Project kick-off: bone-anchored above-elbow bionic arm, left side

We are a clinical start-up, and our first users have lost the left arm above the elbow and can't wear a socket. They need a complete take-home arm: the implant, and the arm that fastens to it. We expect to build 25 a year, and the first must be worn soon.

Given by the surgeons:
- Their instruments tap the humerus M15 × 1, up to 90 mm deep.
- Sixteen muscle inputs, a body reference, three nerve-stimulation sites and their return (21 lines) must leave the body. Nothing but the implant may pierce the skin.

The arm must:
- place the elbow axis within 170 mm of the bone's end, and be no wider or deeper than 85 mm above the wrist, for sleeves;
- weigh 1.75 kg, implant included;
- carry 1 kg in the hand every day;
- bend from 20° short of straight to 130°, and hold 70 N m either way at the elbow, implant included;
- put no more than 25 N m on the elbow when the forearm drops with its load;
- turn 70° each way above the elbow; turn the wrist under power, without limit, at 100°/s;
- move each digit by itself, close within 2 s and grip a can with 75 N;
- run 8 hours and a thousand movements on a 7.4 V pack.

The user has one sound hand to put the arm on, swap the pack and change the hand, the last two without tools. If power fails, the elbow must hold, yet the user must be able to free it. Expect sweat and light rain. IEC 60601-1 applies: no mains lead may ever reach the electrodes.

Aim for a build cost of 15,000 dollars an arm, without surgery and electrodes, and for no more than 10,000 dollars of tooling before the first one ships. Processes and suppliers are open.

## Design

**What the bone has to bear**

1. *Load cases.* A level forearm brings 2.4 N m to the elbow. With 1 kg at 342 mm it is 2.4 + 9.81 × 0.342 = 5.8 N m. A straight arm held out level with this load brings about 10 N m to the bone. The rare case is 70 N m on the locked elbow, or 230 N at 305 mm. It sizes the implant.

2. *A hollow titanium implant.* The 21 lines run down its middle, so the skin has one opening. The post's shank is Ø11 with a Ø6.2 bore: Z = 117.5 mm³, and 70 N m give 596 MPa. Ti-6Al-4V ELI yields at 795 MPa, so the shank bears 93 N m. A 1:30 taper joins post and fixture.

**Fastening an arm with one hand**

3. *A square head in a closed seat.* A round Ø14 post pinched with 2.8 kN would hold 2 × 0.15 × 2,800 × 7 mm = 5.9 N m of twist, less than the 9 N m of the upper-arm joint. A 14 mm square holds twist by shape. The seat's walls take the bending, and a jaw under a slit ring takes out the play. Two ball catches carry the arm while the user tightens one nut; the screw's head is keyed.

**An elbow that holds without current**

4. *No elbow motor.* Lifting 5.8 N m at 90°/s takes 9 W, from a gearbox that must also survive 70 N m. That costs mass, battery and money. A spring that carries about nine tenths of the forearm's weight lets the user swing it up. The price is that the elbow can't lift a load by itself.

5. *A toothed lock.* A friction brake of 24.5 mm radius would need 2.9 kN of friction, or 19 kN of pressure at 0.15. A pawl in a notched wheel needs only its spring. At 23.7 mm the tooth carries 3 kN, and the pawl's pivot lies on that line of thrust, so load can't lift it. The lock has no seal and would rust in plain steel, so wheel, pawl, axles and pins are stainless. Aged 17-4PH yields at 1,000 MPa, and the tooth bears 640. Fourteen notches give 10° steps from 13° to 143°. The nearer 6903 bearing takes 1.9 kN. In stainless steel its static rating is about 2.0, a fifth less than in plain steel.

6. *Power failure.* Half a turn of a cam lifts the pawl, and the cam rests without current at either end. A capacitor turns it back if the supply fails. A cord and knob lift the pawl by hand.

7. *A dropped forearm.* A fall toward straight brings at most 6.6 J. A bought shock absorber takes it over 7 mm: 940 N, about 18 N m at the elbow. A rubber buffer takes the rest.

**Turning joints with wires through them**

8. *Upper arm.* The sound hand can set this angle, so a friction turntable does, with ±80° between stops. The harness passes through its hollow stud, then makes a loose turn beside the elbow axis.

9. *Wrist.* Endless rotation rules out a plain cable, so a slip ring carries supply and bus. A gear motor drives 17:35 spur gears: 40 rpm × 17/35 = 117°/s. A union nut releases the hand.

**Six drives in a hand**

10. *One worm drive for each movement.* One motor pulling all fingers would be lighter, but couldn't move them separately. Spur gears would need brakes to hold a grip. A worm of 4.9° lead locks itself. Six equal stock motors drive 25-tooth wheels: 0.14 × 25 × 0.38 = 1.33 N m. Four fingers at 58 mm give 92 N. The worm's thrust, 1.33 N m / 7.5 mm = 177 N, goes into a ball bearing. Each wheel slips at 2.2 N m, which spares its teeth in a knock.

| Axis | Needs | Has |
|---|---|---|
| Upper arm | 5.8 N m | 9, friction |
| Elbow | 70 | 70, lock |
| Wrist rotation, 1 kg at 55 mm, without the hand's own weight | 0.54 | 0.74; slips at 1.1 |
| Wrist flexion | 1.2 | 3.4, friction |
| Each finger, for 75 N | 1.09 | 1.33 |

**Power and signals**

11. Three round boards sit under the clamp, close to the electrodes; one board each serves forearm and hand. These two must be varnished, because the seams round them are open; the model doesn't say so yet. The pack lies under a snap hatch and is charged off the arm, so there is no charging socket. At rest the arm draws 89 mA: (1,100 − 120) / 89 = 11 h, with 120 mAh for a thousand moves.

**Making 25 a year**

12. Twelve nylon designs would need twelve injection moulds, which the tooling limit rules out. They are printed from powder instead, and may have hooks, posts and hollows in any direction.

- *Turned, some then milled:* implant, clamp body, jaw, housings, turntable, most wrist parts, pins, worms and worm wheels. Outlines stay round, with flats and seats added.
- *Milled 7075:* clamp ring, elbow fork, side plates, bulkheads, hand chassis, thumb frame. Inside corners that a cutter goes round get its radius.
- *17-4PH stainless steel:* lock wheel, pawl, axles. They are aged at 550 °C.
- *42CrMo4:* wrist gears.
- *Turned acetal:* side caps, collar, knob, friction ring, idler, dial.
- *Laser-cut:* finger cores, straps, hatch tongue, rubber and foam.
- *Powder-printed PA12:* shells, cradle, fingertips, thumb bone.
- *Moulded silicone:* pads, sleeves, covers, bellows, port plug. These alone need moulds.
- *Coiled:* balance spring and pawl spring.
- *Bought:* motors, bearings, slip ring, battery, absorber, feedthroughs, contacts, electrodes, seals, fasteners.

**Assembly and service**

1. The surgeon sets fixture, leads, post and screws.
2. Build lock, balance spring and wrist between the two side plates. Add cradle, board and panel, plug the leads from the open front, then close the shell.
3. Slip the elbow shell over the fork, put the forearm in, press in two hexagon axles and the stop pin, and screw on the caps.
4. Thread the harness up through turntable and boards; close housing and clamp.
5. Fit drives, finger cores and knuckle shaft to the chassis; add wrist coupling, board, shells, fingertips and thumb.
6. Plug the hand in and clamp the arm to the post.

The balance dial lies under the battery, for the fitter.

**Check against the brief**

- Implant: met, M15 × 1 and 80 mm long, of 90, with all 21 lines inside it.
- Bone to elbow axis: met, 152 mm of 170.
- Width and depth: met, 73 mm across the elbow, 75 mm deep at the forearm, of 85.
- Mass of 1.75 kg: missed. My estimate is about 1.95 kg, still to be weighed. At least 0.2 kg must come off, besides what the overload release and the other changes below add. That takes lighter metal parts throughout, not just housings, turntable and hand chassis, and their strength then has to be worked out again.
- Payload of 1 kg: met at rest by calculation; 10 N m give 85 MPa in the shank, of 795. Fatigue from daily use, at taper and threads, must be worked out and tested.
- 70 N m: the lock holds it by calculation, to be tested, as is the wear of its teeth. The nearer bearing passes by only 5%, on an estimated rating: its maker must confirm it, or a larger one go in. The implant misses it when the elbow is bent less than about 50°, because the lever to the bone grows. Near straight, 305 + 152 cos 13° = 453 mm, and the shank yields at about 205 N. There is no overload release. Shank and taper must both be thicker, to bear more than 230 N × 453 mm = 104 N m, with the clamp worked out again, and the fixture, whose wall gets thinner inside its M15 × 1 thread. A release at the clamp must let go above that load, but before shank or bone gives; it adds mass, and the surgeons must first say what the bone bears.
- Dropped forearm: toward straight 18 N m of 25, if the absorber brakes evenly; to be tested. Missed with the upper arm raised: about 14 J then reach the bent end, where 25 N m on a 5 mm buffer take 5.9 J at most. That end needs an absorber too.
- Elbow range: met, 13° to 145° for 20° to 130°, locking in 10° steps.
- Upper-arm turn: met, ±80° for ±70°.
- Wrist: met by calculation, about 117°/s for 100, endless. With 1 kg, 0.2 N m are left for the hand's own weight, still to be added.
- Digits: separate; 90° takes 1.4 s unloaded; 92 N calculated. Grip to be tested.
- Running time: 11 h calculated, to be tested.
- One-handed fitting, pack and hand changes: provided for, to be tried with users.
- Power failure: lock and release knob provided, to be tested.
- Sweat and rain: the clamp is sealed and drained. At the elbow, whose lock has no seal, lock wheel, axles, pawl, pawl spring, pins and bearings are of stainless steel. What enters there leaves by three 3 mm holes, one at the forearm's lowest point when it is raised, one when level and one when hanging. Still missed at the elbow, because shock absorber, balance spring, lock motor, the turntable's stop pin and the screws are not of stainless steel and can rust, at forearm and hand, whose 0.4 mm seams are open, and at the controller, whose 0.3 mm gap to the turntable has no seal. Those steel parts must be coated or stainless, and their ratings checked again. The seams need gaskets, the gap a lip seal, and the whole arm a spray test.
- IEC 60601-1: no charging socket; to be tested. The control board's socket behind the port plug, meant for a radio, must be keyed so that no lead from a mains-fed computer fits.
- Build cost and tooling: not costed. Printed nylon, stock motors and the unpowered elbow serve it. Quotes, also for the nine silicone moulds, must be held against both limits.

The model that follows has none of these changes yet. All of them, the lower mass included, must be made and tested before its release.

design.py (build123d, millimetres) builds the pieces and their assembly, and ends with product, the parts list, where each made piece names the folder of its shop programs. Its other words: bodies: what moves as one, the first standing still; joins: how the copies of a body hold; joints: a tree, each at 0 in the pose drawn; stops: copies that meet at the end of a range; couples: gears, screws, belts and cables; followers: pushed along until they touch; springs: their two ends; cables: drawn only; order: each copy with the way it comes from, and how far; show: about six seconds of the product at work; stands: false if it is held, hung or bolted down; mounted: what a wall, door or bench holds; bends: pressed aside as the other moves; in_place: wound, tied or threaded where it sits; yearly: how many are made in a year; spec: the ratings, loads, sizes and flows of such a product; turn: leaves its place by turning; drives: what moves each axis; tools: tool points with their payload. Part 1 of 4:

FILE: design.py
"""Bone-anchored above-elbow bionic arm, left: implant, clamp, controller, turntable, locking elbow, wrist and hand."""

import math
from collections import namedtuple
from functools import cache

from build123d import *


CUT, KEEP = Mode.SUBTRACT, Mode.INTERSECT
X, Y, Z = Vector(1, 0, 0), Vector(0, 1, 0), Vector(0, 0, 1)
Bore = namedtuple("Bore", "kind d at along depth blind sink", defaults=(False, 0))  # kind: drill, ream or tap
PITCH = {1.6: 0.35, 2: 0.4, 2.5: 0.45, 3: 0.5, 4: 0.7, 5: 0.8, 6: 1, 10: 1}
EDGE = 0.3  # chamfer on turned edges
SEAM = 0.4  # gap between shells
CORNER = 2.1  # milled inside corners
STRETCH = 0.25  # of silicone over what it grips


def polar(r, angle, z=0):
    return Vector(r * math.cos(math.radians(angle)), r * math.sin(math.radians(angle)), z)


def swung(r, angle, aside=0):
    """(x, z) at r along a ray that leans from +Z toward +X, and aside of it."""
    p = polar(r, angle) + polar(aside, angle + 90)
    return p.Y, p.X


def tight(d):
    """The bore that a dowel or a bearing is pressed into."""
    return round(d - (0.01 if d < 4 else 0.02), 2)


def radial(kind, d, r, angle, z, depth, **more):
    return Bore(kind, d, polar(r, angle, z), polar(-1, angle), depth, **more)


# ---- Axes and pose. Each link has z along it and y toward the body's middle.
ELBOW_HEIGHT = 29.2
HUMERUS_LEAN = 39
TURN_RANGE = 80
FLEXION, FLEXION_MIN, FLEXION_MAX = 113, 13, 145
WRIST_OFFSET = -10
WRIST_PIVOT = 262
WRIST_TURN, WRIST_TILT, TILT_RANGE = 22, -11, 15
KNUCKLE_X, KNUCKLE_Z = -7, 100
INDEX_Y, FINGER_PITCH = -35.5, 19.5
FINGERS = ("index", "middle", "ring", "little")
FINGER_ANGLES, FINGER_RANGE = (59, 12, 0, 0), 90
SWING_X, SWING_Y, SWING_Z = 8, -19, 24
SWING_ANGLE, SWING_MIN, SWING_MAX = -56, -66, 4
THUMB_PIVOT = (19, -6, 41)
THUMB_RISE, RISE_MIN, RISE_MAX = 43, 13, 73

# ---- Heights on the upper arm, from the elbow axis. Turned outlines are (diameter, z) or (diameter, z, chamfer).
TURNTABLE_Z, RIM_Z, BAND_Z, CLAMP_Z, HEAD_Z, FIXTURE_Z = 37, 42, 48, 96, 102, 152

# ---- Implant, of Ti-6Al-4V ELI. The shank, the weakest section, yields at 93 N m; the level forearm with its payload asks 6, a dropped one 18.
# The spigot is a taper, which grips only on the last 0.6 mm, when the hexagon has entered by 4; the surgeon's solid draw screw pulls it onto its collar.
# The hollow screw then only keeps it there: 3 N m give 2.5 kN, and 200 MPa in its thread with the torsion.
FIXTURE_D, FIXTURE_L, FLUTE_D, FLUTE_L, FLUTE_DEPTH, FLUTES = 15, 80, 8, 12, 1, (30, 150, 270)
FIXTURE_HOLES = [radial("drill", 2, FIXTURE_D / 2, a, z, 1.5, blind=True) for a in FLUTES for z in (42, 48, 54, 60)]  # the bone grows into them
HEAD_AF, HEAD_H, ABUTMENT_D = 14, 17, 11
HEAD_CORNER, KEY_CORNER = 2.2, 3.4  # the rounder corner lets the clamp on one way only
HEAD_RAMP, LEAD_ANGLE, DIMPLE_Z = 1.2, 30, 8  # two ramps press the clamp's ball catches aside, with 32 N
SPIGOT_L, SPIGOT_TAPER, SPIGOT_PRESS, SPIGOT_AF, SPIGOT_HEX, SPIGOT_COLLAR = 18, 1 / 30, 0.02, 8.5, 5, 14
SPIGOT_Z, SPIGOT_SEAT, HEX_SEAT, SPIGOT_THREAD = FIXTURE_Z - HEAD_Z, SPIGOT_L + 0.6, SPIGOT_L + SPIGOT_HEX + 2, 37
ABUTMENT_L, SPIGOT_SEAL = SPIGOT_Z + SPIGOT_L + SPIGOT_HEX, 12  # groove of an O-ring 9 x 1
SEAL_D, SEAL_H, SEAL_W = 8.6, 0.8, 1.3  # room for an O-ring 6 x 1; every groove is so deep and so wide
LEAD_WAY, FEEDTHROUGH, CENTRAL_FEEDTHROUGH = 2.5, (7.4, 2), (3, 6)
FEEDTHROUGH_FLAT, SCREW_KEY = 3.2, 4.8  # a flat clocks the pads to the hexagon, whose one cut corner lets the contact block on one way only
CONTACTS = [(1.27 * x, 1.27 * y) for x in range(-2, 3) for y in range(-2, 3) if abs(x * y) < 4]  # 21: 16 inputs, body, 3 cuff sites and return
ABUTMENT_SCREW_L, SCREW_AF, SCREW_HEAD, SCREW_FLANGE = 84, 10, 4, (12.6, 1)
CENTRAL_SCREW_L, CENTRAL_SEAT, CENTRAL_THREAD = 10, 75, 71.5


def on_spigot(z, *chamfer):
    """A point of the taper, that far from its collar."""
    return ABUTMENT_D + SPIGOT_PRESS - SPIGOT_TAPER * z, SPIGOT_Z + z, *chamfer


FIXTURE = [(ABUTMENT_D, 0), (FIXTURE_D, 0, 0.7), (FIXTURE_D, FIXTURE_L, 0.7), (11, FIXTURE_L), (11, CENTRAL_SEAT), (SEAL_D, CENTRAL_SEAT, 0),
           (SEAL_D, CENTRAL_SEAT - SEAL_H), (6.4, CENTRAL_SEAT - SEAL_H, 0), (6.4, CENTRAL_THREAD), (6, CENTRAL_THREAD, 0), (6, 63), (5, 63, 0),
           (5, SPIGOT_THREAD, 0), (6, SPIGOT_THREAD), (6, HEX_SEAT, 0), (SPIGOT_AF + 0.1, HEX_SEAT), (SPIGOT_AF + 0.1, SPIGOT_SEAT, 0),
           (ABUTMENT_D - SPIGOT_TAPER * SPIGOT_SEAT, SPIGOT_SEAT)]
SPIGOT_GROOVE = [on_spigot(SPIGOT_SEAL - SEAL_W / 2, 0), *((9, SPIGOT_Z + SPIGOT_SEAL + s * SEAL_W / 2) for s in (-1, 1)), on_spigot(SPIGOT_SEAL + SEAL_W / 2, 0)]
ABUTMENT = [(SEAL_D, 0, 0), (19, 0, 1), (19, HEAD_H, 1), (ABUTMENT_D, HEAD_H, -1.4), (ABUTMENT_D, SPIGOT_Z - 3, -4), (SPIGOT_COLLAR, SPIGOT_Z - 1, 0),
            (SPIGOT_COLLAR, SPIGOT_Z, 0), on_spigot(0), *SPIGOT_GROOVE, on_spigot(SPIGOT_L, 0), (10, SPIGOT_Z + SPIGOT_L + 1), (10, ABUTMENT_L, 0.9),
            (6.2, ABUTMENT_L, 0), (6.2, SEAL_H, 0), (SEAL_D, SEAL_H)]
ABUTMENT_HOLES = [radial("drill", 1.2, HEAD_AF / 2, a, DIMPLE_Z, 0.6, blind=True, sink=2.05) for a in (90, 270)]  # for the clamp's ball catches
ABUTMENT_SCREW = [(LEAD_WAY, -SCREW_HEAD, 0), (SCREW_FLANGE[0], -SCREW_HEAD, 1.2), (SCREW_FLANGE[0], 0), (6, 0), (6, ABUTMENT_SCREW_L, 0.6), (LEAD_WAY, ABUTMENT_SCREW_L, 0)]
CENTRAL_SCREW = [(LEAD_WAY, -4, 0), (10, -4), (10, 0), (6, 0), (6, CENTRAL_SCREW_L, 0.6), (LEAD_WAY, CENTRAL_SCREW_L, 0)]
SCREW_HEAD_HOLES = [Bore("ream", CENTRAL_FEEDTHROUGH[0] + 0.03, Z * -4, Z, CENTRAL_FEEDTHROUGH[1], True), *(Bore("drill", 1.2, (x, 0, -4), Z, 2, True) for x in (-3.2, 3.2))]
LEAD_CONNECTORS = [(24, -5, 260), (36, 5, 255)]
SURFACE_ELECTRODES = [(15, -8, 236), (41, 8, 243), (28, -6, 204), (48, 3, 228)]
DEEP_ELECTRODES = [(19 + 4 * k, 4 * (k % 2) - 2, 212 + 7 * (k % 3)) for k in range(8)]
NERVE_CUFF = (20, -12, 224)

# ---- Clamp. Two ball catches bear 40 N, and so carry the arm while one hand tightens the nut.
# 3 N m on it press the jaw with 2.8 kN, which holds 840 N of pull, and bend the ring with 230 MPa.
# Bending goes into the four walls of the seat, past jaw and ring: 70 N m on flats of 8.4 x 15.5 press their edges with 230 MPa, the jaw's share included.
JAW_PROUD, JAW_PLAY = 0.3, 0.3  # beyond the boss, so that the ring meets the jaw first; and inward, until its shoulder stops it
CLAMP_D, CLAMP_BOSS, CLAMP_FLANGE, RING_H = 44, 33, 2.5, 19.5
CLAMP_FLOOR = HEAD_Z - CLAMP_Z
CLAMP_H = CLAMP_FLOOR + HEAD_H
CLAMP_PILOT, PILOT_SEAT, FLANGE_SEAL = 17.5, 2, 41  # an O-ring round the flange keeps water from the bolts and the pilot
SEAT_HALF, LEAD_IN = HEAD_AF / 2 + 0.04, 1.5
CATCH_Z, CATCH_L, CATCH_BALL, CATCH_STROKE, CATCH_PRESSED = CLAMP_FLOOR + DIMPLE_Z, 9, 2.5, 0.8, 0.26  # M4 ball plungers
JAW_D, JAW_HEAD, JAW_SHOULDER, JAW_CROWN, JAW_SLOPE = 8, 12, 6, CLAMP_BOSS / 2, math.radians(20)  # its back is crowned to the ring's bore
JAW_L, JAW_APEX = (CLAMP_BOSS - HEAD_AF) / 2 + JAW_PROUD, 2 * JAW_CROWN * math.tan(JAW_SLOPE / 2)
JAW = [(0, 0), (JAW_D - 1.45, 0, 0), (JAW_D - 0.05, HEAD_RAMP, 0), (JAW_D - 0.05, JAW_SHOULDER - 1.2), (JAW_HEAD - 0.1, JAW_SHOULDER, 0),
       (JAW_HEAD - 0.1, JAW_L - (JAW_HEAD - 0.1 - JAW_APEX) / 2 * math.tan(JAW_SLOPE), 0), (JAW_APEX, JAW_L, -JAW_CROWN), (0, JAW_L)]
LUG_END, LUG_HALF, LUG_H, LUG_SCREW, SLIT = 33.5, 6, 17, 28, 1.5
LUG_SEAT, LUG_KEY = 7, 8.5  # floor and rim of the slot that holds the screw's head
CLAMP_SCREW_L = 18  # ends short of the nut's dome when the ring is drawn tight
KEEPER_ANGLE, KEEPER_Z = -162, 19
# What runs down the abutment leaves the contact block by two windows, a gutter and the drain, all above the block's O-ring
CONTACT_D, CONTACT_FACE, CONTACT_SCREW_Z, BLOCK_SEAL_Z, DRAIN_D = 15, CLAMP_FLOOR - SCREW_HEAD, 3.9, -0.5, 1.5
CLAMP_BOLTS = [(x, y) for x in (-6.5, 6.5) for y in (-11.5, 11.5)]  # sunk flush in the housing's ceiling
CLAMP_BODY = [(CONTACT_D, 0.1 - PILOT_SEAT, 0.4), (CLAMP_PILOT - 0.06, 0.1 - PILOT_SEAT), (CLAMP_PILOT - 0.06, 0), (FLANGE_SEAL, 0, 0), (FLANGE_SEAL, SEAL_H), (CLAMP_D, SEAL_H, 0.1),
              (CLAMP_D, CLAMP_FLANGE, 0.5), (CLAMP_BOSS, CLAMP_FLANGE), (CLAMP_BOSS, CLAMP_H, 1), (13, CLAMP_H, 0), (13, CLAMP_FLOOR - 0.3, 0), (CONTACT_D, CLAMP_FLOOR - SCREW_FLANGE[1])]
HEAD_SEAT = [*((x * SEAT_HALF, y * SEAT_HALF, CORNER) for x, y in ((-1, -1), (1, -1), (1, 1))), (-SEAT_HALF, SEAT_HALF, KEY_CORNER - 0.1)]  # for the abutment's 14 mm square
CLAMP_BODY_HOLES = [*(Bore("tap", 4, (x, y, 0), Z, 9.5, True) for x, y in CLAMP_BOLTS), radial("tap", 2, CLAMP_BOSS / 2, KEEPER_ANGLE, KEEPER_Z, 5.5, blind=True),
                    *(radial("tap", 4, CLAMP_BOSS / 2, a, CATCH_Z, 10) for a in (90, 270)), radial("tap", 2.5, CLAMP_BOSS / 2, 180, CONTACT_SCREW_Z, 9.5),
                    radial("drill", JAW_HEAD, CLAMP_BOSS / 2, 0, CATCH_Z, JAW_L - JAW_PROUD - JAW_SHOULDER + JAW_PLAY, blind=True),
                    radial("ream", JAW_D, CLAMP_BOSS / 2, 0, CATCH_Z, 10), radial("drill", DRAIN_D, CLAMP_D / 2, 0, CONTACT_FACE, 15)]
CLAMP_RING_HOLES = [Bore("drill", 5.5, (LUG_SCREW, LUG_KEY, LUG_H / 2), -Y, LUG_KEY + LUG_HALF),
                    radial("drill", 2.4, CLAMP_D / 2, KEEPER_ANGLE, KEEPER_Z - CLAMP_FLANGE, 6)]

# ---- Controller
PLATE_D, HOUSING_D, BASE_D, BAND_H = 70, 63, 58, 24
HOUSING_Z, BASE_Z, BASE_H, BASE_FLOOR, CEILING, CEILING_HOLE = 48.5, 44, 14, 4, 4, 11
HOUSING_H = CLAMP_Z - HOUSING_Z
BAND_BORE, BAND_GROOVE = HOUSING_D + 2 * SEAM, HOUSING_D - 0.8
HOUSING_SCREWS, HOUSING_SCREW_Z = (45, 135, 225, 315), 54
PORT_ANGLE, PORT_Z, PORT_D = -125, 83, 11
BOARD_D, BOARD_T, BOARD_GAP, BOARD_POST = 54, 1.6, 8, 5
BOARD_HOLES = [polar(23.5, a) for a in (0, 120, 240)]
LEAD_SOCKET, STACK_SOCKETS = (0, 14, 0), [(-21, 3, 90), (0, -21, 180)]  # x, y, turn; the first lies flat, 3 high under a bare ceiling at 8
CUFF_SOCKET, ELECTRODE_SOCKETS = (3, 21.5, 180), [(-1, 21, 180), (12, 15, 180)]  # they open toward the rim
STACK_TURN, RADIO_SOCKET = PORT_ANGLE + 90, (0, -22.5, 0)  # the top board's socket faces the port
BOARD_LEVELS = [BASE_Z + BASE_H + BOARD_POST + k * (BOARD_T + BOARD_GAP) for k in range(3)]
HOUSING = [(BASE_D, 0), (HOUSING_D, 0), (HOUSING_D, 9.6, 0), (BAND_GROOVE, 9.6), (BAND_GROOVE, 11.6), (HOUSING_D, 11.6, 0),  # groove for the band
           (HOUSING_D, HOUSING_H, -3.5), (CLAMP_PILOT, HOUSING_H), (CLAMP_PILOT, HOUSING_H - PILOT_SEAT), (CEILING_HOLE, HOUSING_H - PILOT_SEAT), (CEILING_HOLE, HOUSING_H - CEILING, 0),
           (BASE_D + 2, HOUSING_H - CEILING), (BASE_D + 2, 13), (BASE_D - 1, 11.5), (BASE_D - 1, BASE_Z + BASE_H - HOUSING_Z, 0), (BASE_D, BASE_Z + BASE_H - HOUSING_Z)]
HOUSING_HOLES = [*(Bore("drill", 4.5, (x, y, HOUSING_H - CEILING), Z, CEILING, sink=9.4) for x, y in CLAMP_BOLTS),
                 *(radial("drill", 3.4, HOUSING_D / 2, a, HOUSING_SCREW_Z - HOUSING_Z, 3, sink=6.8) for a in HOUSING_SCREWS),
                 radial("drill", PORT_D, HOUSING_D / 2, PORT_ANGLE, PORT_Z - HOUSING_Z, 4)]
BAND = [(BAND_BORE, 0, 0), (PLATE_D - 0.6, 0), (PLATE_D - 1.6, BAND_H, -2), (BAND_BORE, BAND_H, 0)]
BAND_NUB = [(BAND_GROOVE, 10.9), (BAND_BORE + 0.5, 8.9), (BAND_BORE + 0.5, 13.3), (BAND_GROOVE, 11.3)]  # three; they let go at about 130 N

# ---- Turntable. The disc spring's 1850 N give 9 N m of friction; the level forearm asks 2.4.
CUP_D, CUP_WALL, CUP_FLOOR, STUD_D = 52, 1.5, 5.5, 12
STOP_R, STOP_PIN_D = 17, 5
STUD_AF, STUD_FLATS, STUD_WASHER, DISC_H = 10.4, 10.5, 1.5, 1.8
BRAKE_ANGLE, BRAKE_Z = -66, 7.9
RIM_SEAM = polar(PLATE_D / 2 - 0.3, -10)  # the root of a fine V beside the friction screw
FRAME_BOLTS = [(x, y) for x in (-6.5, 6.5) for y in (-17, 17)]
TURNTABLE = [(16.2, 0), (64, 0), (64, RIM_Z - TURNTABLE_Z), (PLATE_D, RIM_Z - TURNTABLE_Z), (PLATE_D, BAND_Z - TURNTABLE_Z - 0.3),
             (CUP_D, BAND_Z - TURNTABLE_Z - 0.3), (CUP_D, CUP_FLOOR), (STUD_D + 1, CUP_FLOOR), (STUD_D + 1, 2), (16.2, 2)]
TURNTABLE_HOLES = [*(Bore("drill", 4.5, (x, y, CUP_FLOOR), -Z, CUP_FLOOR, sink=9.4) for x, y in FRAME_BOLTS),
                   Bore("ream", tight(STOP_PIN_D), (STOP_R, 0, CUP_FLOOR), -Z, CUP_FLOOR), radial("tap", 3, PLATE_D / 2, BRAKE_ANGLE, BRAKE_Z, 9.5)]
FRICTION_RING = [(14, 0), (CUP_D - 0.1, 0), (CUP_D - 0.1, 5.5), (CUP_D - 2 * CUP_WALL, 5.5), (CUP_D - 2 * CUP_WALL, CUP_WALL), (14, CUP_WALL)]
FRICTION_RING_HOLES = [Bore("drill", STOP_PIN_D + 0.1, (STOP_R, 0, 0), Z, CUP_WALL)]
STUD = [(7, 0), (16, 0), (16, 2), (STUD_D + 1.04, 2), (STUD_D + 1.04, CUP_FLOOR), (STUD_D, CUP_FLOOR), (STUD_D, 21, 0.7), (7, 21)]
BASE = [(STUD_D + 0.6, 0), (CUP_D - 2 * CUP_WALL - 0.08, 0, 0.5), (CUP_D - 2 * CUP_WALL - 0.08, HOUSING_Z - BASE_Z), (BASE_D - 0.06, HOUSING_Z - BASE_Z),
        (BASE_D - 0.06, BASE_H), (42, BASE_H), (42, BASE_FLOOR), (STUD_D + 0.6, BASE_FLOOR)]
BASE_HOLES = [*(radial("tap", 3, BASE_D / 2, a, HOUSING_SCREW_Z - BASE_Z, 8.5) for a in HOUSING_SCREWS),
              *(Bore("tap", 2, p.rotate(Axis.Z, STACK_TURN) + Z * BASE_H, -Z, 5, True) for p in BOARD_HOLES)]

# ---- Elbow. Rows of a sculpted body are (z, x0, x1, y0, y1, fullness) and, if it is not midway, the x of the widest line.
HUB_R, HUB_HALF, EAR_R, EAR_BLEND, CAP_D, CAP_SEAT, CAP_TOP = 27.5, 23, 28, 4, 47, 32, 36.5
WALL = 2
FORK_IN, FORK_OUT, FORK_HALF, BRIDGE_Z = 23.6, 28.6, 11, 29
AXLE_AF, AXLE_PRESS, AXLE_LEAD, AXLE_IN, AXLE_L = 12, 0.03, 0.6, 10, 18.3  # two stubs, pressed into ear and wheel so that the lock has no play
CABLE_WAY, HARNESS_Z, GROMMET_T = 5.4, 34.3, 2
STOP_PIN_R, STOP_PIN, BUFFER = 21.2, (6, 36), (5, 8, 5)  # the pin bears in the fork and in the lock wheel
ELBOW_ROWS = [(3, -14, 30, -31, 31, 2.2, 0), (12, -16.5, 31.5, -32.5, 32.5, 2.3, 0), (21, -19.5, 32.5, -33.5, 33.5, 2.5, 0), (28, -24, 33.5, -34, 34, 2.4, 0),
              (35, -31, 34.3, -34.5, 34.5, 2.1, 0), (39, -34.3, 34.7, -34.8, 34.8, 2, 0), (RIM_Z, -35, 35, -35, 35, 2, 0)]
EAR = [(0, FORK_IN), (2 * EAR_R, FORK_IN, 0), (2 * EAR_R - 1, 28.5, -6), (CAP_D + 2, CAP_SEAT + 1, 0), (0, CAP_SEAT + 1)]
SIDE_CAP = [(0, -14), (6, -14, 0.6), (6, -3), (12, -3), (12, 0), (CAP_D, 0), (CAP_D, 1.2, 0), (36, CAP_TOP - CAP_SEAT - 0.5, -12), (12, CAP_TOP - CAP_SEAT, -100),
            (0, CAP_TOP - CAP_SEAT)]
AXLE_HOLES = [Bore("tap", 6, Z * AXLE_L, -Z, AXLE_L)]
FRAME_HOLES = [*(Bore("tap", 4, (x, y, TURNTABLE_Z), -Z, TURNTABLE_Z - BRIDGE_Z) for x, y in FRAME_BOLTS),
               Bore("ream", tight(STOP_PIN[0]), (0, -FORK_OUT, STOP_PIN_R), Y, FORK_OUT - FORK_IN), Bore("drill", AXLE_AF, (0, -FORK_OUT, 0), Y, 2 * FORK_OUT)]

# Its pivot lies on the tooth's line of thrust, so that no load lifts it. 70 N m are 3 kN: 640 MPa in the teeth, 450 MPa in the pin, of 1000.
PLATE_IN, WEB_IN, PLATE_OUT, BEARING_D, BEARING_W = 13.5, 18, 21.5, 30, 7
LOCK_R, LOCK_Y, LOCK_T, LOCK_HUB, JOURNAL_D = 24.5, 1, 8, 19, 16.99  # 17 g5: the 6903 bearings slide on, and the stub axles then swell the journals to a press fit
NOTCH_R, NOTCH_HALF, NOTCH_FLANK, NOTCH_STEP = 23, 1.05, 3, 10
PAWL_AT, PAWL_PIN_D, PAWL_BOSS, PAWL_NOSE, NOSE_R, THRUST_R = (-13.5, 28.5), 7, 6.5, (-14.6, 38), 3, 23.7
PAWL_ANGLE = math.degrees(math.atan2(*PAWL_AT) - math.acos(THRUST_R / math.hypot(*PAWL_AT)))
NOTCHES = [PAWL_ANGLE + 180 + flexion for flexion in range(FLEXION_MIN, FLEXION_MAX, NOTCH_STEP)]
PAWL_SPRING_AT, PAWL_SHOULDER = (-30, LOCK_Y + LOCK_T / 2, 20), 22
PAWL_WIRE, PAWL_SPRING_OD, PAWL_COILS, PAWL_FREE, PAWL_FITTED = 0.6, 5, 14, 27.7, 21  # 6.6 N, in stainless wire
# Half a turn of the cam lifts the tooth by 3 mm with 0.02 N m. It rests on a dead centre at either end, without current, and can't overrun.
# When the supply fails or is switched off, the forearm board drops the pawl from a capacitor: that takes 0.05 of the 0.5 A s which it holds at the least.
LOCK_AT, LOCK_WALL, CAM_D, CAM_T, CAM_THROW, CAM_Z, CAM_SCREW = (-21, 7), 2.5, 8, 5.5, 0.8, 4.5, 2
PAWL_SENSOR, PAWL_TOP, PAWL_LIFT = (-12.7, LOCK_Y + LOCK_T / 2), PAWL_NOSE[1] + NOSE_R, 9
HALL, MAGNET = (3, 15), (3, 2)
AXLE_SOCKET = AXLE_IN - 0.5
LOCK_WHEEL = [(0, -AXLE_SOCKET), (AXLE_AF + 0.1, -AXLE_SOCKET), (AXLE_AF + 0.1, -FORK_IN + 0.1), (JOURNAL_D, -FORK_IN + 0.1), (JOURNAL_D, -PLATE_IN), (LOCK_HUB, -PLATE_IN, 0),
              (LOCK_HUB, LOCK_Y), (2 * LOCK_R, LOCK_Y), (2 * LOCK_R, LOCK_Y + LOCK_T), (LOCK_HUB, LOCK_Y + LOCK_T), (LOCK_HUB, PLATE_IN, 0), (JOURNAL_D, PLATE_IN),
              (JOURNAL_D, FORK_IN - 0.1), (AXLE_AF + 0.1, FORK_IN - 0.1), (AXLE_AF + 0.1, AXLE_SOCKET), (0, AXLE_SOCKET)]
PAWL_HOLES = [*(Bore(kind, d, (x, LOCK_Y + LOCK_T, z), -Y, LOCK_T) for kind, d, (x, z) in (("ream", PAWL_PIN_D, PAWL_AT), ("drill", 2, (PAWL_SPRING_AT[0], 15.5)))),
              Bore("drill", MAGNET[0] + 0.1, (PAWL_NOSE[0], PAWL_SENSOR[1], PAWL_TOP), -Z, MAGNET[1], True),
              Bore("drill", PAWL_SPRING_OD + 0.3, (*PAWL_SPRING_AT[:2], PAWL_SHOULDER), -Z, PAWL_SHOULDER - PAWL_SPRING_AT[2], True)]
PAWL_PIN = [(0, -PLATE_OUT), (PAWL_PIN_D - 0.03, -PLATE_OUT), (PAWL_PIN_D - 0.03, LOCK_Y + LOCK_T + 0.1), (9.5, LOCK_Y + LOCK_T + 0.1), (9.5, PLATE_IN),
            (PAWL_PIN_D + 0.03, PLATE_IN), (PAWL_PIN_D + 0.03, PLATE_OUT), (0, PLATE_OUT)]
CAM = [(0, 0), (CAM_D, 0), (CAM_D, CAM_T), (0, CAM_T)]
CAM_HOLES = [Bore("ream", 3.03, (0, -CAM_THROW, CAM_T), -Z, CAM_T), Bore("tap", 2, (0, CAM_D / 2, CAM_SCREW), -Y, 3.7)]

# ---- Damper, all. A forearm that drops with 1 kg brings 6.6 J at most. On its last 21 degrees a pin of the lock wheel drives a shock absorber
# in by 7 of its 8 mm, with 940 N or 18 N m; the rubber buffer takes only what is left. The absorber is screwed into a leaning boss of the outer plate.
DAMPER_LEAN, DAMPER_AT, DAMPER_PROUD, DAMPER_BOSS, BOSS_HALF, BOSS_TOP = -20, (-19.3, -6.7, 9), 1.5, 12, 7.5, LOCK_Y - 0.5
DAMPER_D, DAMPER_L, DAMPER_STROKE, DAMPER_BUTTON = 10, 41, 8, 3.5
STRIKER_R, STRIKER_ANGLE, STRIKER = 20, 90 + FLEXION_MIN + DAMPER_LEAN, (6, 20)
DAMPER_SEAT = Rot(0, DAMPER_LEAN, 0) * Pos(DAMPER_AT)
DAMPER_HOLE = Bore("tap", DAMPER_D, DAMPER_SEAT.position, Z.rotate(Axis.Y, DAMPER_LEAN), DAMPER_BOSS)

# ---- Balance, all. A cord runs from a crank on the lock wheel over an idler to the spring. Its lever grows as the forearm rises,
# so that it carries nine tenths of the forearm's 2.4 N m x sin(flexion), and leaves the hanging arm straight. The dial adds up to 20 N for a heavier hand.
CRANK_R, CRANK_ANGLE, CRANK_D, CORD_D, CORD_Y, IDLER_R = 18, -32, 5, 1.2, -6.5, 5.2
CORD_SLIT, SLIT_ANGLE, SLIT_FLOOR = 3, -116, 1.2  # lets the cord pass close by the axis
BALANCE_AT = (-17.3, -6)
SPRING_WIRE, SPRING_OD, SPRING_COILS, SPRING_FREE, SPRING_FITTED = 2.2, 16, 22, 111, 82  # 4.1 N/mm: 80 N folded, 200 N straight
DIAL_Z, DIAL_H, DIAL_THREAD = 92, 6, 13
LOCK_WHEEL_HOLES = [*(Bore("ream", d, polar(r, a, LOCK_Y + LOCK_T), -Z, LOCK_T) for d, r, a in ((CRANK_D, CRANK_R, CRANK_ANGLE), (tight(STRIKER[0]), STRIKER_R, STRIKER_ANGLE))),
                    *(Bore("drill", 7.5, polar(15.3, 126 + 38 * k, LOCK_Y + LOCK_T), -Z, LOCK_T) for k in range(4))]
CRANK_PIN = [(0, CORD_Y - 2), (CRANK_D + 0.04, CORD_Y - 2), (CRANK_D + 0.04, CORD_Y - 0.8, 0), (3.4, CORD_Y - 0.8), (3.4, CORD_Y + 0.8), (CRANK_D + 0.04, CORD_Y + 0.8, 0),
             (CRANK_D + 0.04, LOCK_Y + LOCK_T), (0, LOCK_Y + LOCK_T)]
IDLER = [(PAWL_PIN_D + 0.1, 0.1 - PLATE_IN), (12.5, 0.1 - PLATE_IN), (12.5, CORD_Y - 0.8, 0), (2 * IDLER_R - CORD_D, CORD_Y - 0.8), (2 * IDLER_R - CORD_D, CORD_Y + 0.8),
         (12.5, CORD_Y + 0.8, 0), (12.5, LOCK_Y - 0.1), (PAWL_PIN_D + 0.1, LOCK_Y - 0.1)]
DIAL = [(6, -DIAL_THREAD), (10, -DIAL_THREAD, 0.6), (10, -2, 0), (8.6, -2), (8.6, 0), (17, 0), (17, DIAL_H), (11, DIAL_H), (11, DIAL_H + 4, 0.6), (6, DIAL_H + 4)]
DIAL_HOLES = [radial("drill", 2.5, 8.5, 45 * k, DIAL_H / 2, 3.5, blind=True) for k in range(8)]  # for the fitter's pin, through the battery bay
PLUNGER = [(0, -98), (5.92, -98, 0.6), (5.92, -45), (10.8, -45, 1), (10.8, 0), (SPRING_OD, 0), (SPRING_OD, 3), (0, 3)]
PLUNGER_HOLES = [Bore("drill", 3, (0, 3, -92), -Y, 6), Bore("drill", 1.5, Z * -98, Z, 5.5)]  # for the cord and its knot

# ---- Forearm
FOREARM_END, PANEL_END, PANEL_X = 228, 178, -8.5
FOREARM_DRAIN_D, FOREARM_DRAINS = 3, (-8, 30, 222)  # the lowest points of a raised, a level and a hanging forearm
CREASE_D, CREASE_AT, CREASE_LEAN = 0.8, (PANEL_X, -30.3, PANEL_END - 4), 2.7  # the panel's seam runs on toward the wrist, and fades
FOREARM_ROWS = [(-25, -10, 4, -12, 12, 2.4), (-22, -21, 8, -18, 18, 2.4), (-16, -29, 12, -23, 23, 2.5), (-7, -37, 15, -27, 27, 2.5), (5, -43, 17, -30, 30, 2.5),
                (20, -47, 17, -32, 32, 2.5), (45, -47, 20, -34, 34, 2.5), (70, -46, 26, -35, 35, 2.4), (100, -46, 29, -35, 35, 2.3),
                (125, -45, 27.5, -34, 34, 2.2), (165, -41.5, 23, -31, 31, 2.1), (200, -38.5, 19, -28.5, 28.5, 2), (FOREARM_END, -37, 17, -27, 27, 2)]
PANEL_LINE = [(-70, PANEL_END), (PANEL_X, PANEL_END, 3), (PANEL_X, 85, 60), (-3, 62, 60), (-3, 0), (40, 0), (40, -40), (-70, -40)]
HATCH_LINE = [(-70, 132), (-33, 117, 7), (-35, 95, 60), (-35, 11, 5), (-70, 24)]
HATCH_SCREWS, HATCH_SEATS, HATCH_GROOVE, NAIL_NOTCH = [(-8, 23), (-16, 22)], (-44, -42.5), (-13, 13, 115.5, 117.5), (-8, 8, 119, 125)
TONGUE_X, TONGUE_T = -39.5, 1.5  # the hatch hooks under the panel with it, and snaps into the cradle at its other end
TONGUE = [(-18.5, 25.5, 1.5), (-18.5, 19, 1.5), (-10.5, 19, 1.5), (-10.5, 10, 1.5), (-3, 10, 1.5), (-3, 25.5, 1.5)]
TONGUE_HOLES = [Bore("tap", 2, (*at, TONGUE_T), -Z, TONGUE_T) for at in HATCH_SCREWS]
SNAP_Y, SNAP_W, SNAP_T, SNAP_X, SNAP_BARB = 11, 5, 1.2, -32.6, 0.9  # they let go at 20 N
PANEL_SCREWS, SHELL_SCREW, SCREW_SEAT = [(-18.2, 80.5), (-17, 138)], (-10, 191), 26
PLATE_BACK, PLATE_FRONT, PLATE_END, LUG_R, RING_R = -26, -7, 204, 24.8, 18
LOCK_Z, SEAT_Z, BULKHEAD_T, BULKHEAD_TOP = 44, 84, 8, -10
TIE_X, TIE_Z = (-21.7, -13.8), 4.5
WRIST_TIES = [(WRIST_OFFSET + x, PLATE_END - 4) for x in (-4.2, 4.2)]
PLATE_TIES = [*((x, z + TIE_Z) for z in (LOCK_Z, SEAT_Z) for x in TIE_X), *WRIST_TIES]
CRADLE_SCREWS = [(-2.2, LOCK_Z + 4), (5, SEAT_Z + 4)]
PLATE_HOLES = [*(Bore("drill", 3.4, (x, PLATE_OUT, z), -Y, PLATE_OUT - WEB_IN, sink=6.8) for x, z in PLATE_TIES), Bore("ream", PAWL_PIN_D, (PAWL_AT[0], PLATE_IN, PAWL_AT[1]), Y, 8)]
SHELL_HOLES = [Bore("tap", 3, (x, WEB_IN, z), Y, PLATE_OUT - WEB_IN) for x, z in (*PANEL_SCREWS, SHELL_SCREW)]
TIE_HOLES = [Bore("tap", 3, (x, s * WEB_IN, TIE_Z), Y * -s, 6, True) for s in (-1, 1) for x in TIE_X]
LOCK_BULKHEAD_HOLES = [*TIE_HOLES, Bore("tap", 3, (PLATE_BACK, CRADLE_SCREWS[0][0], 4), X, 6.5, True), Bore("drill", 4, (-18.2, CORD_Y, BULKHEAD_T), -Z, BULKHEAD_T),
                       Bore("drill", HALL[0] + 0.1, (*PAWL_SENSOR, LOCK_WALL), -Z, LOCK_WALL),
                       *(Bore("drill", d, (LOCK_AT[0], LOCK_AT[1] + y, LOCK_WALL), -Z, LOCK_WALL) for d, y in ((1.8, -4.5), (4.2, 0), (1.8, 4.5)))]
SPRING_BULKHEAD_HOLES = [*TIE_HOLES, Bore("tap", 3, (PLATE_BACK, CRADLE_SCREWS[1][0], 4), X, 6.5, True), Bore("tap", 10, (*BALANCE_AT, BULKHEAD_T), -Z, BULKHEAD_T)]
SWITCH_AT, SWITCH_SEAT, KNOB_AT, KNOB_SEAT = (-19, 108), 31.5, (-28, 38), 26.5
CORD_EYE = (-30, 37)  # turns the release cord toward the knob
KNOB = [(1.5, 0, 0), (6, 0), (6, 4, 0), (11, 6.5, -0.8), (11, 8.5, -0.8), (1.5, 8.5, 0)]
CRADLE_FLOOR, CRADLE_RIM, BATTERY, BATTERY_Z, BATTERY_PAD = 2.5, -34, (11, 30, 68), 43, 1
BATTERY_END = BATTERY_Z + BATTERY[2]
CRADLE_END, BATTERY_CONTACTS = BATTERY_END + 1.8, (7, 12, 3)
RESERVE, RESERVE_X, RESERVE_Z = (8.5, 14, 24), PLATE_BACK - 1, 172.5  # the lock's capacitor
FOREARM_BOARD, FOREARM_BOARD_Z = (32, 48), 146
FOREARM_BOARD_HOLES = [(-12.5, -20.5), (12.5, 20.5)]
BATTERY_SOCKET, SWITCH_SOCKET, HAND_SOCKET = (2, -20.3, 0), (-5.5, -5, 90), (-4.5, 8, 90)
HARNESS_SOCKET, LOCK_SOCKET, MOTOR_SOCKET, RESERVE_SOCKET = (-11.5, -13.2, 90), (-11.5, -3.7, 90), (-11.5, 8.3, 90), (-5.5, -12, 90)

# ---- Wrist; heights from the elbow axis
COLLAR_D, COLLAR_H, COLLAR_SCREW_Z = 55, 11, 232.5
COLLAR_SCREWS = (-83, -154, 97, 26)
WRIST_D, WRIST_TOP, COUPLING_Z, COUPLING_D = 41, 245, 250, 37
WRIST_BEARINGS, SOCKET_Z, WRIST_GEAR_Z, WRIST_FLOOR = (222, 236), 215, 211.3, 211
# The gear slips on a tolerance ring at 1.1 N m: 170 MPa in the pinion's teeth and 0.53 N m on the gearhead. The Hall sensor then finds the zero again.
SPUR_MODULE, PINION_TEETH, SPUR_TEETH, SPUR_W, SLIP_W = 0.5, 17, 35, 5, 4
HUB_D, WHEEL_BORE = 9.4, 10.4  # inside and outside every tolerance ring
SPUR_APART, GEAR_SEAT = SPUR_MODULE * (PINION_TEETH + SPUR_TEETH) / 2, WRIST_GEAR_Z - SOCKET_Z
# The pinion sits on the shaft's flat, and its journal runs in a bridge, which leaves the shaft 50 N and 80 MPa of bending
SHAFT_D, SHAFT_FLAT, PINION_JOURNAL, PINION_L = 3, 1, 5, 7.7
BRIDGE_R, BRIDGE_W, BRIDGE_ANGLE, BRIDGE_FOOT, BRIDGE_SPAN, BRIDGE_H = 13.85, 8.7, 45, 2.5, 5.5, 8
BRIDGE_SCREWS = [polar(BRIDGE_R, s * BRIDGE_ANGLE) for s in (-1, 1)]
BRIDGE_HOLES = [Bore("ream", PINION_JOURNAL, (SPUR_APART, 0, BRIDGE_SPAN), Z, BRIDGE_H - BRIDGE_SPAN), *(Bore("drill", 2.4, p, Z, BRIDGE_FOOT) for p in BRIDGE_SCREWS)]
CLUTCH_R, CLUTCH_Z, CLUTCH_PIN, PLUG_Z = 8, 235, (2, 10), 240  # the pins enter 5 mm before the plug seats, the lock ring's thread 3.8
INDEX_ANGLE, INDEX_R, INDEX_MAGNET_R, SOCKET_SHOULDER = 120, 11, 9.6, 4.6  # the wrist's zero
# A spring washer presses the wrist's fork on two friction washers with 2.5 kN: 3.4 N m, where hand and payload ask 1.2.
TONGUE_HALF, FRICTION_T, CHEEK_T, PIVOT_SPRING = 8, 0.5, 4, 1.13
CHEEK_IN, CHEEK_OUT = TONGUE_HALF + FRICTION_T, TONGUE_HALF + FRICTION_T + CHEEK_T
PIVOT_BOLT_L, PIVOT_THREAD, PIVOT_HEAD, PIVOT_KEY = 26, 4.2, 2.2, (2.5, 1.5)
PIVOT_BOLT = [(0, -PIVOT_BOLT_L), (4, -PIVOT_BOLT_L, 0.5), (4, 0), (7.6, 0, 0), (7.6, PIVOT_HEAD, -1.7), (0, PIVOT_HEAD)]
WRIST_MOTOR_Z, WRIST_MOTOR_L, WRIST_MOTOR_SCREWS, WRIST_SCREWS = 208, 56, (-6, 6), (60, 180, 300)
COLLAR = [(WRIST_D + 0.1, -4), (49.4, -4, 0.6), (49.4, 0), (COLLAR_D, 0, 0.5), (COLLAR_D, COLLAR_H, -1.8), (WRIST_D + 0.1, COLLAR_H)]
COLLAR_HOLES = [radial("drill", 3.4, COLLAR_D / 2, a, COLLAR_SCREW_Z - FOREARM_END, 7.5, sink=6.2) for a in COLLAR_SCREWS]
WRIST_PLATE = [(5.05, -8), (WRIST_D, -8), (WRIST_D, 0), (37.05, 0), (37.05, 7, 0.5), (5.05, 7)]
WRIST_PLATE_HOLES = [*(Bore("tap", 3, (x - WRIST_OFFSET, s * WEB_IN, z - PLATE_END), Y * -s, 6) for s in (-1, 1) for x, z in WRIST_TIES),
                     *(radial("tap", 3, 18.5, a, 3.5, 5, blind=True) for a in WRIST_SCREWS), Bore("ream", 6.03, (SPUR_APART, 0, 7), -Z, 3),
                     *(Bore("tap", 2, p + Z * 7, -Z, 4.5, True) for p in BRIDGE_SCREWS),
                     *(Bore("drill", 2.2, (SPUR_APART, y, 7), -Z, 3, sink=4.5) for y in WRIST_MOTOR_SCREWS), Bore("drill", HALL[0] + 0.1, polar(INDEX_R, INDEX_ANGLE, 7), -Z, 7)]
WRIST_HOUSING = [(37.1, 0), (WRIST_D, 0), (WRIST_D, WRIST_TOP - PLATE_END, 0.8), (tight(37), WRIST_TOP - PLATE_END), (tight(37), 32), (34, 32), (34, 25),
                 (tight(37), 25), (tight(37), 18), (37.1, 17)]  # seats of two 6805 bearings
WRIST_HOUSING_HOLES = [*(radial("drill", 3.4, WRIST_D / 2, a, 3.5, 2.5) for a in WRIST_SCREWS),
                       *(radial("tap", 3, WRIST_D / 2, a, COLLAR_SCREW_Z - PLATE_END, 4) for a in COLLAR_SCREWS)]
WRIST_SOCKET = [(6, GEAR_SEAT), (HUB_D, GEAR_SEAT), (HUB_D, GEAR_SEAT + SLIP_W + 0.2), (WHEEL_BORE - 0.04, GEAR_SEAT + SLIP_W + 0.2, 0), (WHEEL_BORE - 0.04, GEAR_SEAT + SPUR_W),
                (15, GEAR_SEAT + SPUR_W), (15, SOCKET_SHOULDER), (25.01, SOCKET_SHOULDER), (25.01, 5.7, 0), (23.9, 5.7), (23.9, 7), (25.01, 7, 0), (25.01, 28), (28.4, 28), (28.4, 31),
                (39, 31), (39, 35, 0.6), (30.6, 35), (30.6, 36.5), (32, 36.5, 0), (32, 39, 0.5), (20, 39), (20, 24.5), (12.6, 24.5, 0), (12.6, 7), (6, 7, 0)]
WRIST_SOCKET_HOLES = [*(Bore("ream", tight(2), polar(CLUTCH_R, a, 24.5), -Z, 24.5 + SOCKET_Z - CLUTCH_Z, True) for a in (0, 180)),
                      Bore("drill", MAGNET[0] + 0.1, polar(INDEX_MAGNET_R, INDEX_ANGLE, SOCKET_SHOULDER), Z, MAGNET[1], True)]
WRIST_GEAR = [(WHEEL_BORE, 0, 0.2), (18.48, 0, 0), (18.48, SPUR_W, 0), (WHEEL_BORE, SPUR_W, 0.2)]
WRIST_PINION = [(2 * SHAFT_FLAT, 0, 0), (9.48, 0, 0), (9.48, SPUR_W, 0), (PINION_JOURNAL - 0.03, SPUR_W), (PINION_JOURNAL - 0.03, PINION_L), (2 * SHAFT_FLAT, PINION_L, 0)]
LOCK_RING = [(32, 0.2), (COUPLING_D - 0.4, 0.2), (COUPLING_D - 0.4, 3.6), (35, 3.6), (35, 5), (COUPLING_D, 5), (COUPLING_D, 7), (23.4, 7), (23.4, 5.5), (32.3, 5.5),
             (32.3, 4), (32, 4, 0)]
WRIST_PLUG = [(11, 0), (19.95, 0, 0.5), (19.95, 14), (30, 14), (30, 15.5), (23, 15.5), (23, 28), (11, 28)]
WRIST_PLUG_HOLES = [Bore("ream", 4.05, (0, -11.5, WRIST_PIVOT - PLUG_Z), Y, 23), *(Bore("ream", 2.05, polar(CLUTCH_R, 30 * k), Z, 5.3, True) for k in range(12))]

# ---- Digit drives, all. At 1 A a motor gives 0.14 N m; 25:1 at 38% make 1.33 N m, and four fingers 92 N on a can, at 58 mm.
# Each wheel slips on its hub at 2.2 N m, 24 N at the fingertip, which spares its teeth in a knock.
# Its throat wraps the hardened worm, so that they touch along 6 mm of line: 360 MPa at the rated torque, 570 in the firmest grip.
MOTOR_W, MOTOR_T, MOTOR_FACE, MOTOR_L = 12, 10, 12, 32
MOTOR_RPM, MOTOR_RATED, MOTOR_PEAK, WORM_EFFICIENCY = 260, 0.055, 0.14, 0.38
WORM_MODULE, WHEEL_TEETH, WORM_D, WHEEL_W, BACKLASH = 0.6, 25, 7, 5, 0.08
WORM_LEAD, WORM_ANGLE = math.pi * WORM_MODULE, math.degrees(math.atan(WORM_MODULE / WORM_D))
WORM_APART = (WORM_MODULE * WHEEL_TEETH + WORM_D) / 2
WORM_ENDS, WORM_SCREW, WASHER_T, THRUST_T, WORM_PIN = (-8.5, 3), -6.75, 0.5, 2.8, (3, 10)
NOSE, FINGER_NOSE = (WORM_ENDS[1] + t + 3.5 for t in (WASHER_T, THRUST_T))
# In a grip the fingers' worms thrust away from their motors, and the thumb's two toward them: these stand back for the thrust bearings.
SWING_FACE, THUMB_FACE = 12.5, MOTOR_FACE + THRUST_T - WASHER_T
PIVOT_D, DOWEL_D, DOWEL_R, CORE_T, CORE_OFFSET = 4, 1.5, 3.35, 3, 3
CORE_R, CORE_HEEL = 5.2, 5.5  # the heel meets the chassis when the finger is straight

WORM = [(3.03, WORM_ENDS[0], 0), (6.6, WORM_ENDS[0]), (6.6, -5, 0), (5.4, -5), (5.4, -3), (WORM_D + 2 * WORM_MODULE, -3, 0), (WORM_D + 2 * WORM_MODULE, WORM_ENDS[1], 0),
        (3.03, WORM_ENDS[1], 0)]
WORM_HOLES = [Bore("tap", 2, (0, 3.3, WORM_SCREW), -Y, 2.3)]
WHEEL_D, THROAT_R, THROAT_SLOPE, GASH_STOCK = 16.5, WORM_D / 2 - WORM_MODULE, math.radians(15), 0.15
THROAT_D = 2 * (WORM_APART - THROAT_R / math.cos(THROAT_SLOPE))  # where its two slopes would meet
THROAT_HALF = (WHEEL_D - THROAT_D) / 2 / math.tan(THROAT_SLOPE)
WHEEL = [(WHEEL_BORE, -3), (13, -3, 0), (13, -WHEEL_W / 2), (WHEEL_D, -WHEEL_W / 2, 0), (WHEEL_D, -THROAT_HALF), (THROAT_D, 0, -THROAT_R), (WHEEL_D, THROAT_HALF),
         (WHEEL_D, WHEEL_W / 2, 0), (WHEEL_BORE, WHEEL_W / 2)]
WHEEL_HUB = [(PIVOT_D + 0.03, -3, 0), (HUB_D, -3), (HUB_D, WHEEL_W / 2), (12, WHEEL_W / 2), (12, 4.5), (PIVOT_D + 0.03, 4.5, 0)]
WHEEL_HUB_HOLES = [Bore("ream", tight(DOWEL_D), (0, s * DOWEL_R, 4.5), -Z, 7.5) for s in (-1, 1)]
CORE_SIDES = (-1, -1, 1, 1)
FINGER_Y = [INDEX_Y + k * FINGER_PITCH for k in range(4)]
CORE_Y, WORM_Y = ([y + way * s * CORE_OFFSET for y, s in zip(FINGER_Y, CORE_SIDES)] for way in (1, -1))

# ---- Hand chassis, all
CHASSIS_Y, CHASSIS_BACK, FORK_ROOT, HEEL_FRONT = (-40, 27.5), -3.5, 8.7, -0.3
KNUCKLE_Y = (CHASSIS_Y[0] - 2.3, CHASSIS_Y[1] + 2.3)  # over the outer cheeks
SHAFT_L = KNUCKLE_Y[1] - KNUCKLE_Y[0]
MOTOR_FLOOR = KNUCKLE_X + WORM_APART - MOTOR_T / 2
SWING_FLOOR = SWING_X - WORM_APART - MOTOR_T / 2
RIB_Y = [(WORM_Y[0] + WORM_Y[1]) / 2, (WORM_Y[2] + WORM_Y[3]) / 2]
STRAP_Z, STRAP_T, SWING_STRAP_Y, SWING_STRAP_HOLES = 72, 1, 8, (-9, 9)
SWING_LUGS, BRACKET_Z, BRACKET_H, SWING_STOP = (14.5, 36.1), SWING_Z + 4.5, 7.5, (1, -9.5)
HAND_BOARD, HAND_BOARD_AT = (54, 44), (-5.5, -5, 59)
HAND_SUPPLY, LEAD_SLOTS = (0, -8.5, 0), [(17.5, -8.8), (-17.5, -8.8)]
DIGIT_SOCKETS = [(21.3, -17, 180), (13.6, -16.3, 270), (-13.6, -16.3, 90), (-21.3, -17, 180), (-22, 0, 90), (0, -17, 0)]  # the thumb's looks into the palm
BACK_SCREW, PALM_SCREW = (-9, 14.5), (14, 42)
SIDE_SCREWS = [(Vector(-4.5, CHASSIS_Y[0], 85), -Y), (Vector(-5.5, CHASSIS_Y[1], 75), Y)]
CHASSIS_HOLES = [*(Bore("ream", PIVOT_D, (KNUCKLE_X, y, KNUCKLE_Z), Y * s, abs(WORM_Y[2] - y)) for y, s in zip(KNUCKLE_Y, (1, -1))),
                 Bore("ream", tight(PIVOT_D), (SWING_X, SWING_Y, SWING_LUGS[0]), Z, 26),
                 *(Bore("ream", tight(3), (KNUCKLE_X + WORM_APART, y, KNUCKLE_Z + FINGER_NOSE), -Z, 4) for y in WORM_Y),
                 Bore("ream", tight(3), (SWING_X - WORM_APART, SWING_Y - NOSE, SWING_Z), Y, 4),
                 *(Bore("tap", 2, (MOTOR_FLOOR + MOTOR_T, y, STRAP_Z), -X, 6, True) for y in RIB_Y),
                 *(Bore("tap", 2, (SWING_FLOOR + MOTOR_T, SWING_STRAP_Y, SWING_Z + z), -X, 6, True) for z in SWING_STRAP_HOLES),
                 *(Bore("drill", 2.4, (MOTOR_FLOOR, y, HAND_BOARD_AT[2]), -X, 4.5) for y in RIB_Y),
                 Bore("drill", 2.4, (HEEL_FRONT, *BACK_SCREW), -X, 10.7), Bore("tap", 2, (MOTOR_FLOOR, *PALM_SCREW), -X, 2.5),
                 Bore("tap", 2, SIDE_SCREWS[0][0], Y, 6, True), Bore("tap", 2, SIDE_SCREWS[1][0], -Y, 5),
                 Bore("ream", 4.05, Y * -CHEEK_OUT, Y, CHEEK_T), Bore("tap", 4, Y * CHEEK_OUT, -Y, CHEEK_T)]
# Ground h8 bar, 0.02 under size at most
KNUCKLE_SHAFT = [(0, -1.7), (PIVOT_D, -1.7), (PIVOT_D, -0.7, 0), (3.2, -0.7), (3.2, -0.05), (PIVOT_D, -0.05, 0), (PIVOT_D, SHAFT_L + 0.05, 0), (3.2, SHAFT_L + 0.05),
                 (3.2, SHAFT_L + 0.7), (PIVOT_D, SHAFT_L + 0.7, 0), (PIVOT_D, SHAFT_L + 1.7), (0, SHAFT_L + 1.7)]
BRACKET_HOLES = [*(Bore("ream", d, (0, y, BRACKET_Z), Z, BRACKET_H) for d, y in ((PIVOT_D + 0.04, 0), (tight(DOWEL_D), -DOWEL_R), (tight(DOWEL_D), DOWEL_R))),
                 *(Bore("ream", d, (THUMB_PIVOT[0], CORE_T / 2, THUMB_PIVOT[2] + z), -Y, CORE_T) for d, z in ((PIVOT_D + 0.04, 0), (tight(DOWEL_D), -DOWEL_R), (tight(DOWEL_D), DOWEL_R)))]
BONE_PIN, BONE_START, FRAME_END = (4, 27), 20, 36
THUMB_FRAME_HOLES = [Bore("ream", tight(PIVOT_D), Y * -7.5, Y, 18.1), Bore("ream", tight(2), (BONE_PIN[0], -7.5, BONE_PIN[1]), Y, 15),
                     Bore("ream", tight(3), (WORM_APART, 0, -NOSE), Z, 4)]
SENSORS = [(2.9, 58), (3.8, 66), (5.6, 74)]  # their buttons stand 0.3 out of the bone

# ---- Hand: x toward the palm, y toward the little finger, z from the wrist's pivot
HAND_WALL = 1.8
HAND_ROWS = [(3, -21, 22, -24, 24, 2.4), (5, -22, 23.5, -25.5, 26, 2.4), (13, -22, 24, -28, 28, 2.5), (28, -20.5, 22, -34, 31, 2.7), (45, -19.5, 20, -41, 33, 3.1),
             (62, -20, 18, -46, 34, 3.5), (80, -20, 17, -47, 35, 3.7), (98, -19.5, 15, -47, 35, 3.7)]
HAND_SEAM = [(-5, -2), (-12.5, 28, 40), (-13, 104)]
HAND_TOP = [(-55, 91), (-24, 96, 12), (40, 85), (40, 110), (-55, 110)]
PALM_TOP = [(-2, 95), (22, 80), (22, 110), (-2, 110)]
GRIP_FIELD = [(-21, 9, 2), (-30.5, 36, 30), (-36, 62, 12), (-29, 74, 6), (27, 71, 4), (23, 36, 30), (17, 9, 2)]
GRIP_PAD = (-34, -11, 20, 28)
GRIP_DEPTH, DIMPLE_DEPTH, DIMPLE_R, DIMPLE_PITCH = 0.4, 0.5, 1.3, 4.2
SIDE_SEAT = 5.4
KNUCKLE_R, SKIN, FURROW, CUFF = 18.5, 1.2, (1.6, 0.4), 1.6
KNUCKLE_ROWS = [(73, -18.1, 15.4, -44.9, 32.9, 3.65), (80, -18.1, 15.1, -45.1, 33.1, 3.7), (88, -18, 14.1, -45.1, 33.1, 3.7), (96, -17.7, 13.3, -45.1, 33.1, 3.7), (102, -19, 13.5, -46, 34, 4),
                (108, -19, 13.5, -46, 34, 4.4), (114, -17.5, 13.5, -45.5, 33, 4.8), (121, -15, 13.5, -44, 31.5, 4.8)]
KNUCKLE_RIM, BEAD = Plane((0, -6, 82.5), z_dir=(0.22, 0.1, 1)), (0.6, 1.5)
SLEEVE_L = {"long": 42, "ring": 42, "little": 33}
TIP_SCALE = {"long": 1, "ring": 0.8, "little": 0.68}
TIP_ROWS = [(-1, 0, 0, 8.7, 8.2), (5, 1.2, 14, 8.8, 8.2), (11, 4, 32, 8.3, 7.8), (18, 9, 40, 7, 7.4), (26, 16, 44, 6.6, 7.1), (33, 24, 50, 5.4, 6.6),
            (38, 30, 52, 4.6, 5.8), (40.5, 33.2, 52, 3.3, 4.2), (41.7, 34.7, 52, 1.2, 1.6)]  # z past the sleeve, x, lean, half depth, half width
FINGER_PINS = (4.5, 9.5)
THUMB_ROWS = [(-10, 3, 16, -8, 8, 2.3), (-6, -6, 20.5, -13, 13, 2.4), (3, -14, 22, -15.5, 15.5, 2.5), (12, -18, 22, -15.5, 15.5, 2.4), (22, -17, 21.5, -15, 15, 2.3),
              (30, -10.5, 21.5, -14, 14, 2.3), (40, -5, 22, -13, 13, 2.4), (52, 0, 24.5, -12, 12, 2.4), (65, 1.5, 28, -11.5, 11.5, 2.3),
              (76, 4, 30, -10.5, 10.5, 2.2), (83, 8.5, 29, -8, 8, 2.1), (86.5, 14, 25.5, -4.8, 4.8, 2), (87.5, 17.5, 22.5, -2.2, 2.2, 2)]
THUMB_SKIN, THUMB_RIM = 1.5, 13
# Round the bellows: (y, z) of the opening in the palm, and (x, y, z) of its mouth on the thumb
BELLOWS = [((-18, 26), (19, -19, 28)), ((-24, 40), (16, -22, 39)), ((-28, 55), (16, -21.5, 52)), ((-29, 70), (19, -17.5, 65)), ((-22, 77), (23, -11, 71)),
           ((-8, 77), (23, -2, 71)), ((8, 72), (17, 6, 64)), ((18, 58), (15, 9.5, 52)), ((20, 42), (15, 10, 39)), ((15, 26), (19, 7, 28)),
           ((5, 16), (24, -1, 21.5)), ((-9, 16), (24, -11, 21.5))]
BELLOWS_ANGLE, FOLDS, FOLD_DEPTH = -43, 2, 0.06
BALL_D, BALL_AT, BALL_POLE = 62, (58, -62.5, 104), (0.55, -0.45, 0.7)


# ---- Features that many pieces share


def figure(points, plane=Plane.XY):
    """A face through (u, v) or (u, v, corner radius)."""
    spots, ends = [Vector(*p[:2]) for p in points], []
    for k, p in enumerate(spots):
        a, b = (spots[k - 1] - p).normalized(), (spots[(k + 1) % len(spots)] - p).normalized()
        r, half = points[k][2] if len(points[k]) > 2 else 0, math.radians(a.get_angle(b)) / 2
        leg = r / math.tan(half)
        ends.append((p + a * leg, p + (a + b).normalized() * (r / math.sin(half) - r), p + b * leg) if r else (p,))
    edges = []
    for here, there in zip(ends, ends[1:] + ends[:1]):
        if len(here) > 1:
            edges.append(Edge.make_three_point_arc(*here))
        if (there[0] - here[-1]).length > 1e-6:
            edges.append(Edge.make_line(here[-1], there[0]))
    return plane * Face(Wire(edges))


def half_section(outline):
    """The face that a turned outline revolves. Square outer corners are chamfered; a negative third figure is a radius."""
    spots, points = [Vector(p[0] / 2, p[1]) for p in outline], []
    for k, p in enumerate(spots):
        a, b = (spots[k - 1] - p).normalized(), (spots[(k + 1) % len(spots)] - p).normalized()
        size = outline[k][2] if len(outline[k]) > 2 else EDGE * (p.X > 0 and a.cross(b).Z < -0.99)
        points += [tuple(p + way * size)[:2] for way in (a, b)] if size > 0 else [(p.X, p.Y, -size)]
    return figure(points, Plane.XZ)


def turned(outline):
    return Solid.revolve(half_section(outline), 360, Axis.Z)


def across(points, y0, y1):
    """An outline in (x, z), from y0 to y1."""
    return Solid.extrude(figure(points, Plane.XZ.offset(-y0)), Y * (y1 - y0))


def through(points, x0, x1):
    """An outline in (y, z), from x0 to x1."""
    return Solid.extrude(figure(points, Plane.YZ.offset(x0)), X * (x1 - x0))


def frame(u0, u1, v0, v1, r=0):
    (u0, u1), (v0, v1) = sorted((u0, u1)), sorted((v0, v1))
    return [(u0, v0, r), (u1, v0, r), (u1, v1, r), (u0, v1, r)]


def block(x0, x1, y0, y1, z0, z1, r=0):
    """A block, its edges along X rounded to r."""
    return through(frame(y0, y1, z0, z1, r), x0, x1)


def rod(d, at, along, length):
    return Solid.make_cylinder(d / 2, length, Plane(Vector(at), z_dir=along))


def pilot(bore):
    """Diameter and full depth of the drill that starts a hole."""
    if bore.kind == "tap":
        return round(bore.d - PITCH[bore.d], 2), bore.depth + 2 * PITCH[bore.d] * bore.blind
    if bore.kind == "ream":
        return round(bore.d - 0.2, 1), bore.depth + 0.6 * bore.blind
    return bore.d, bore.depth
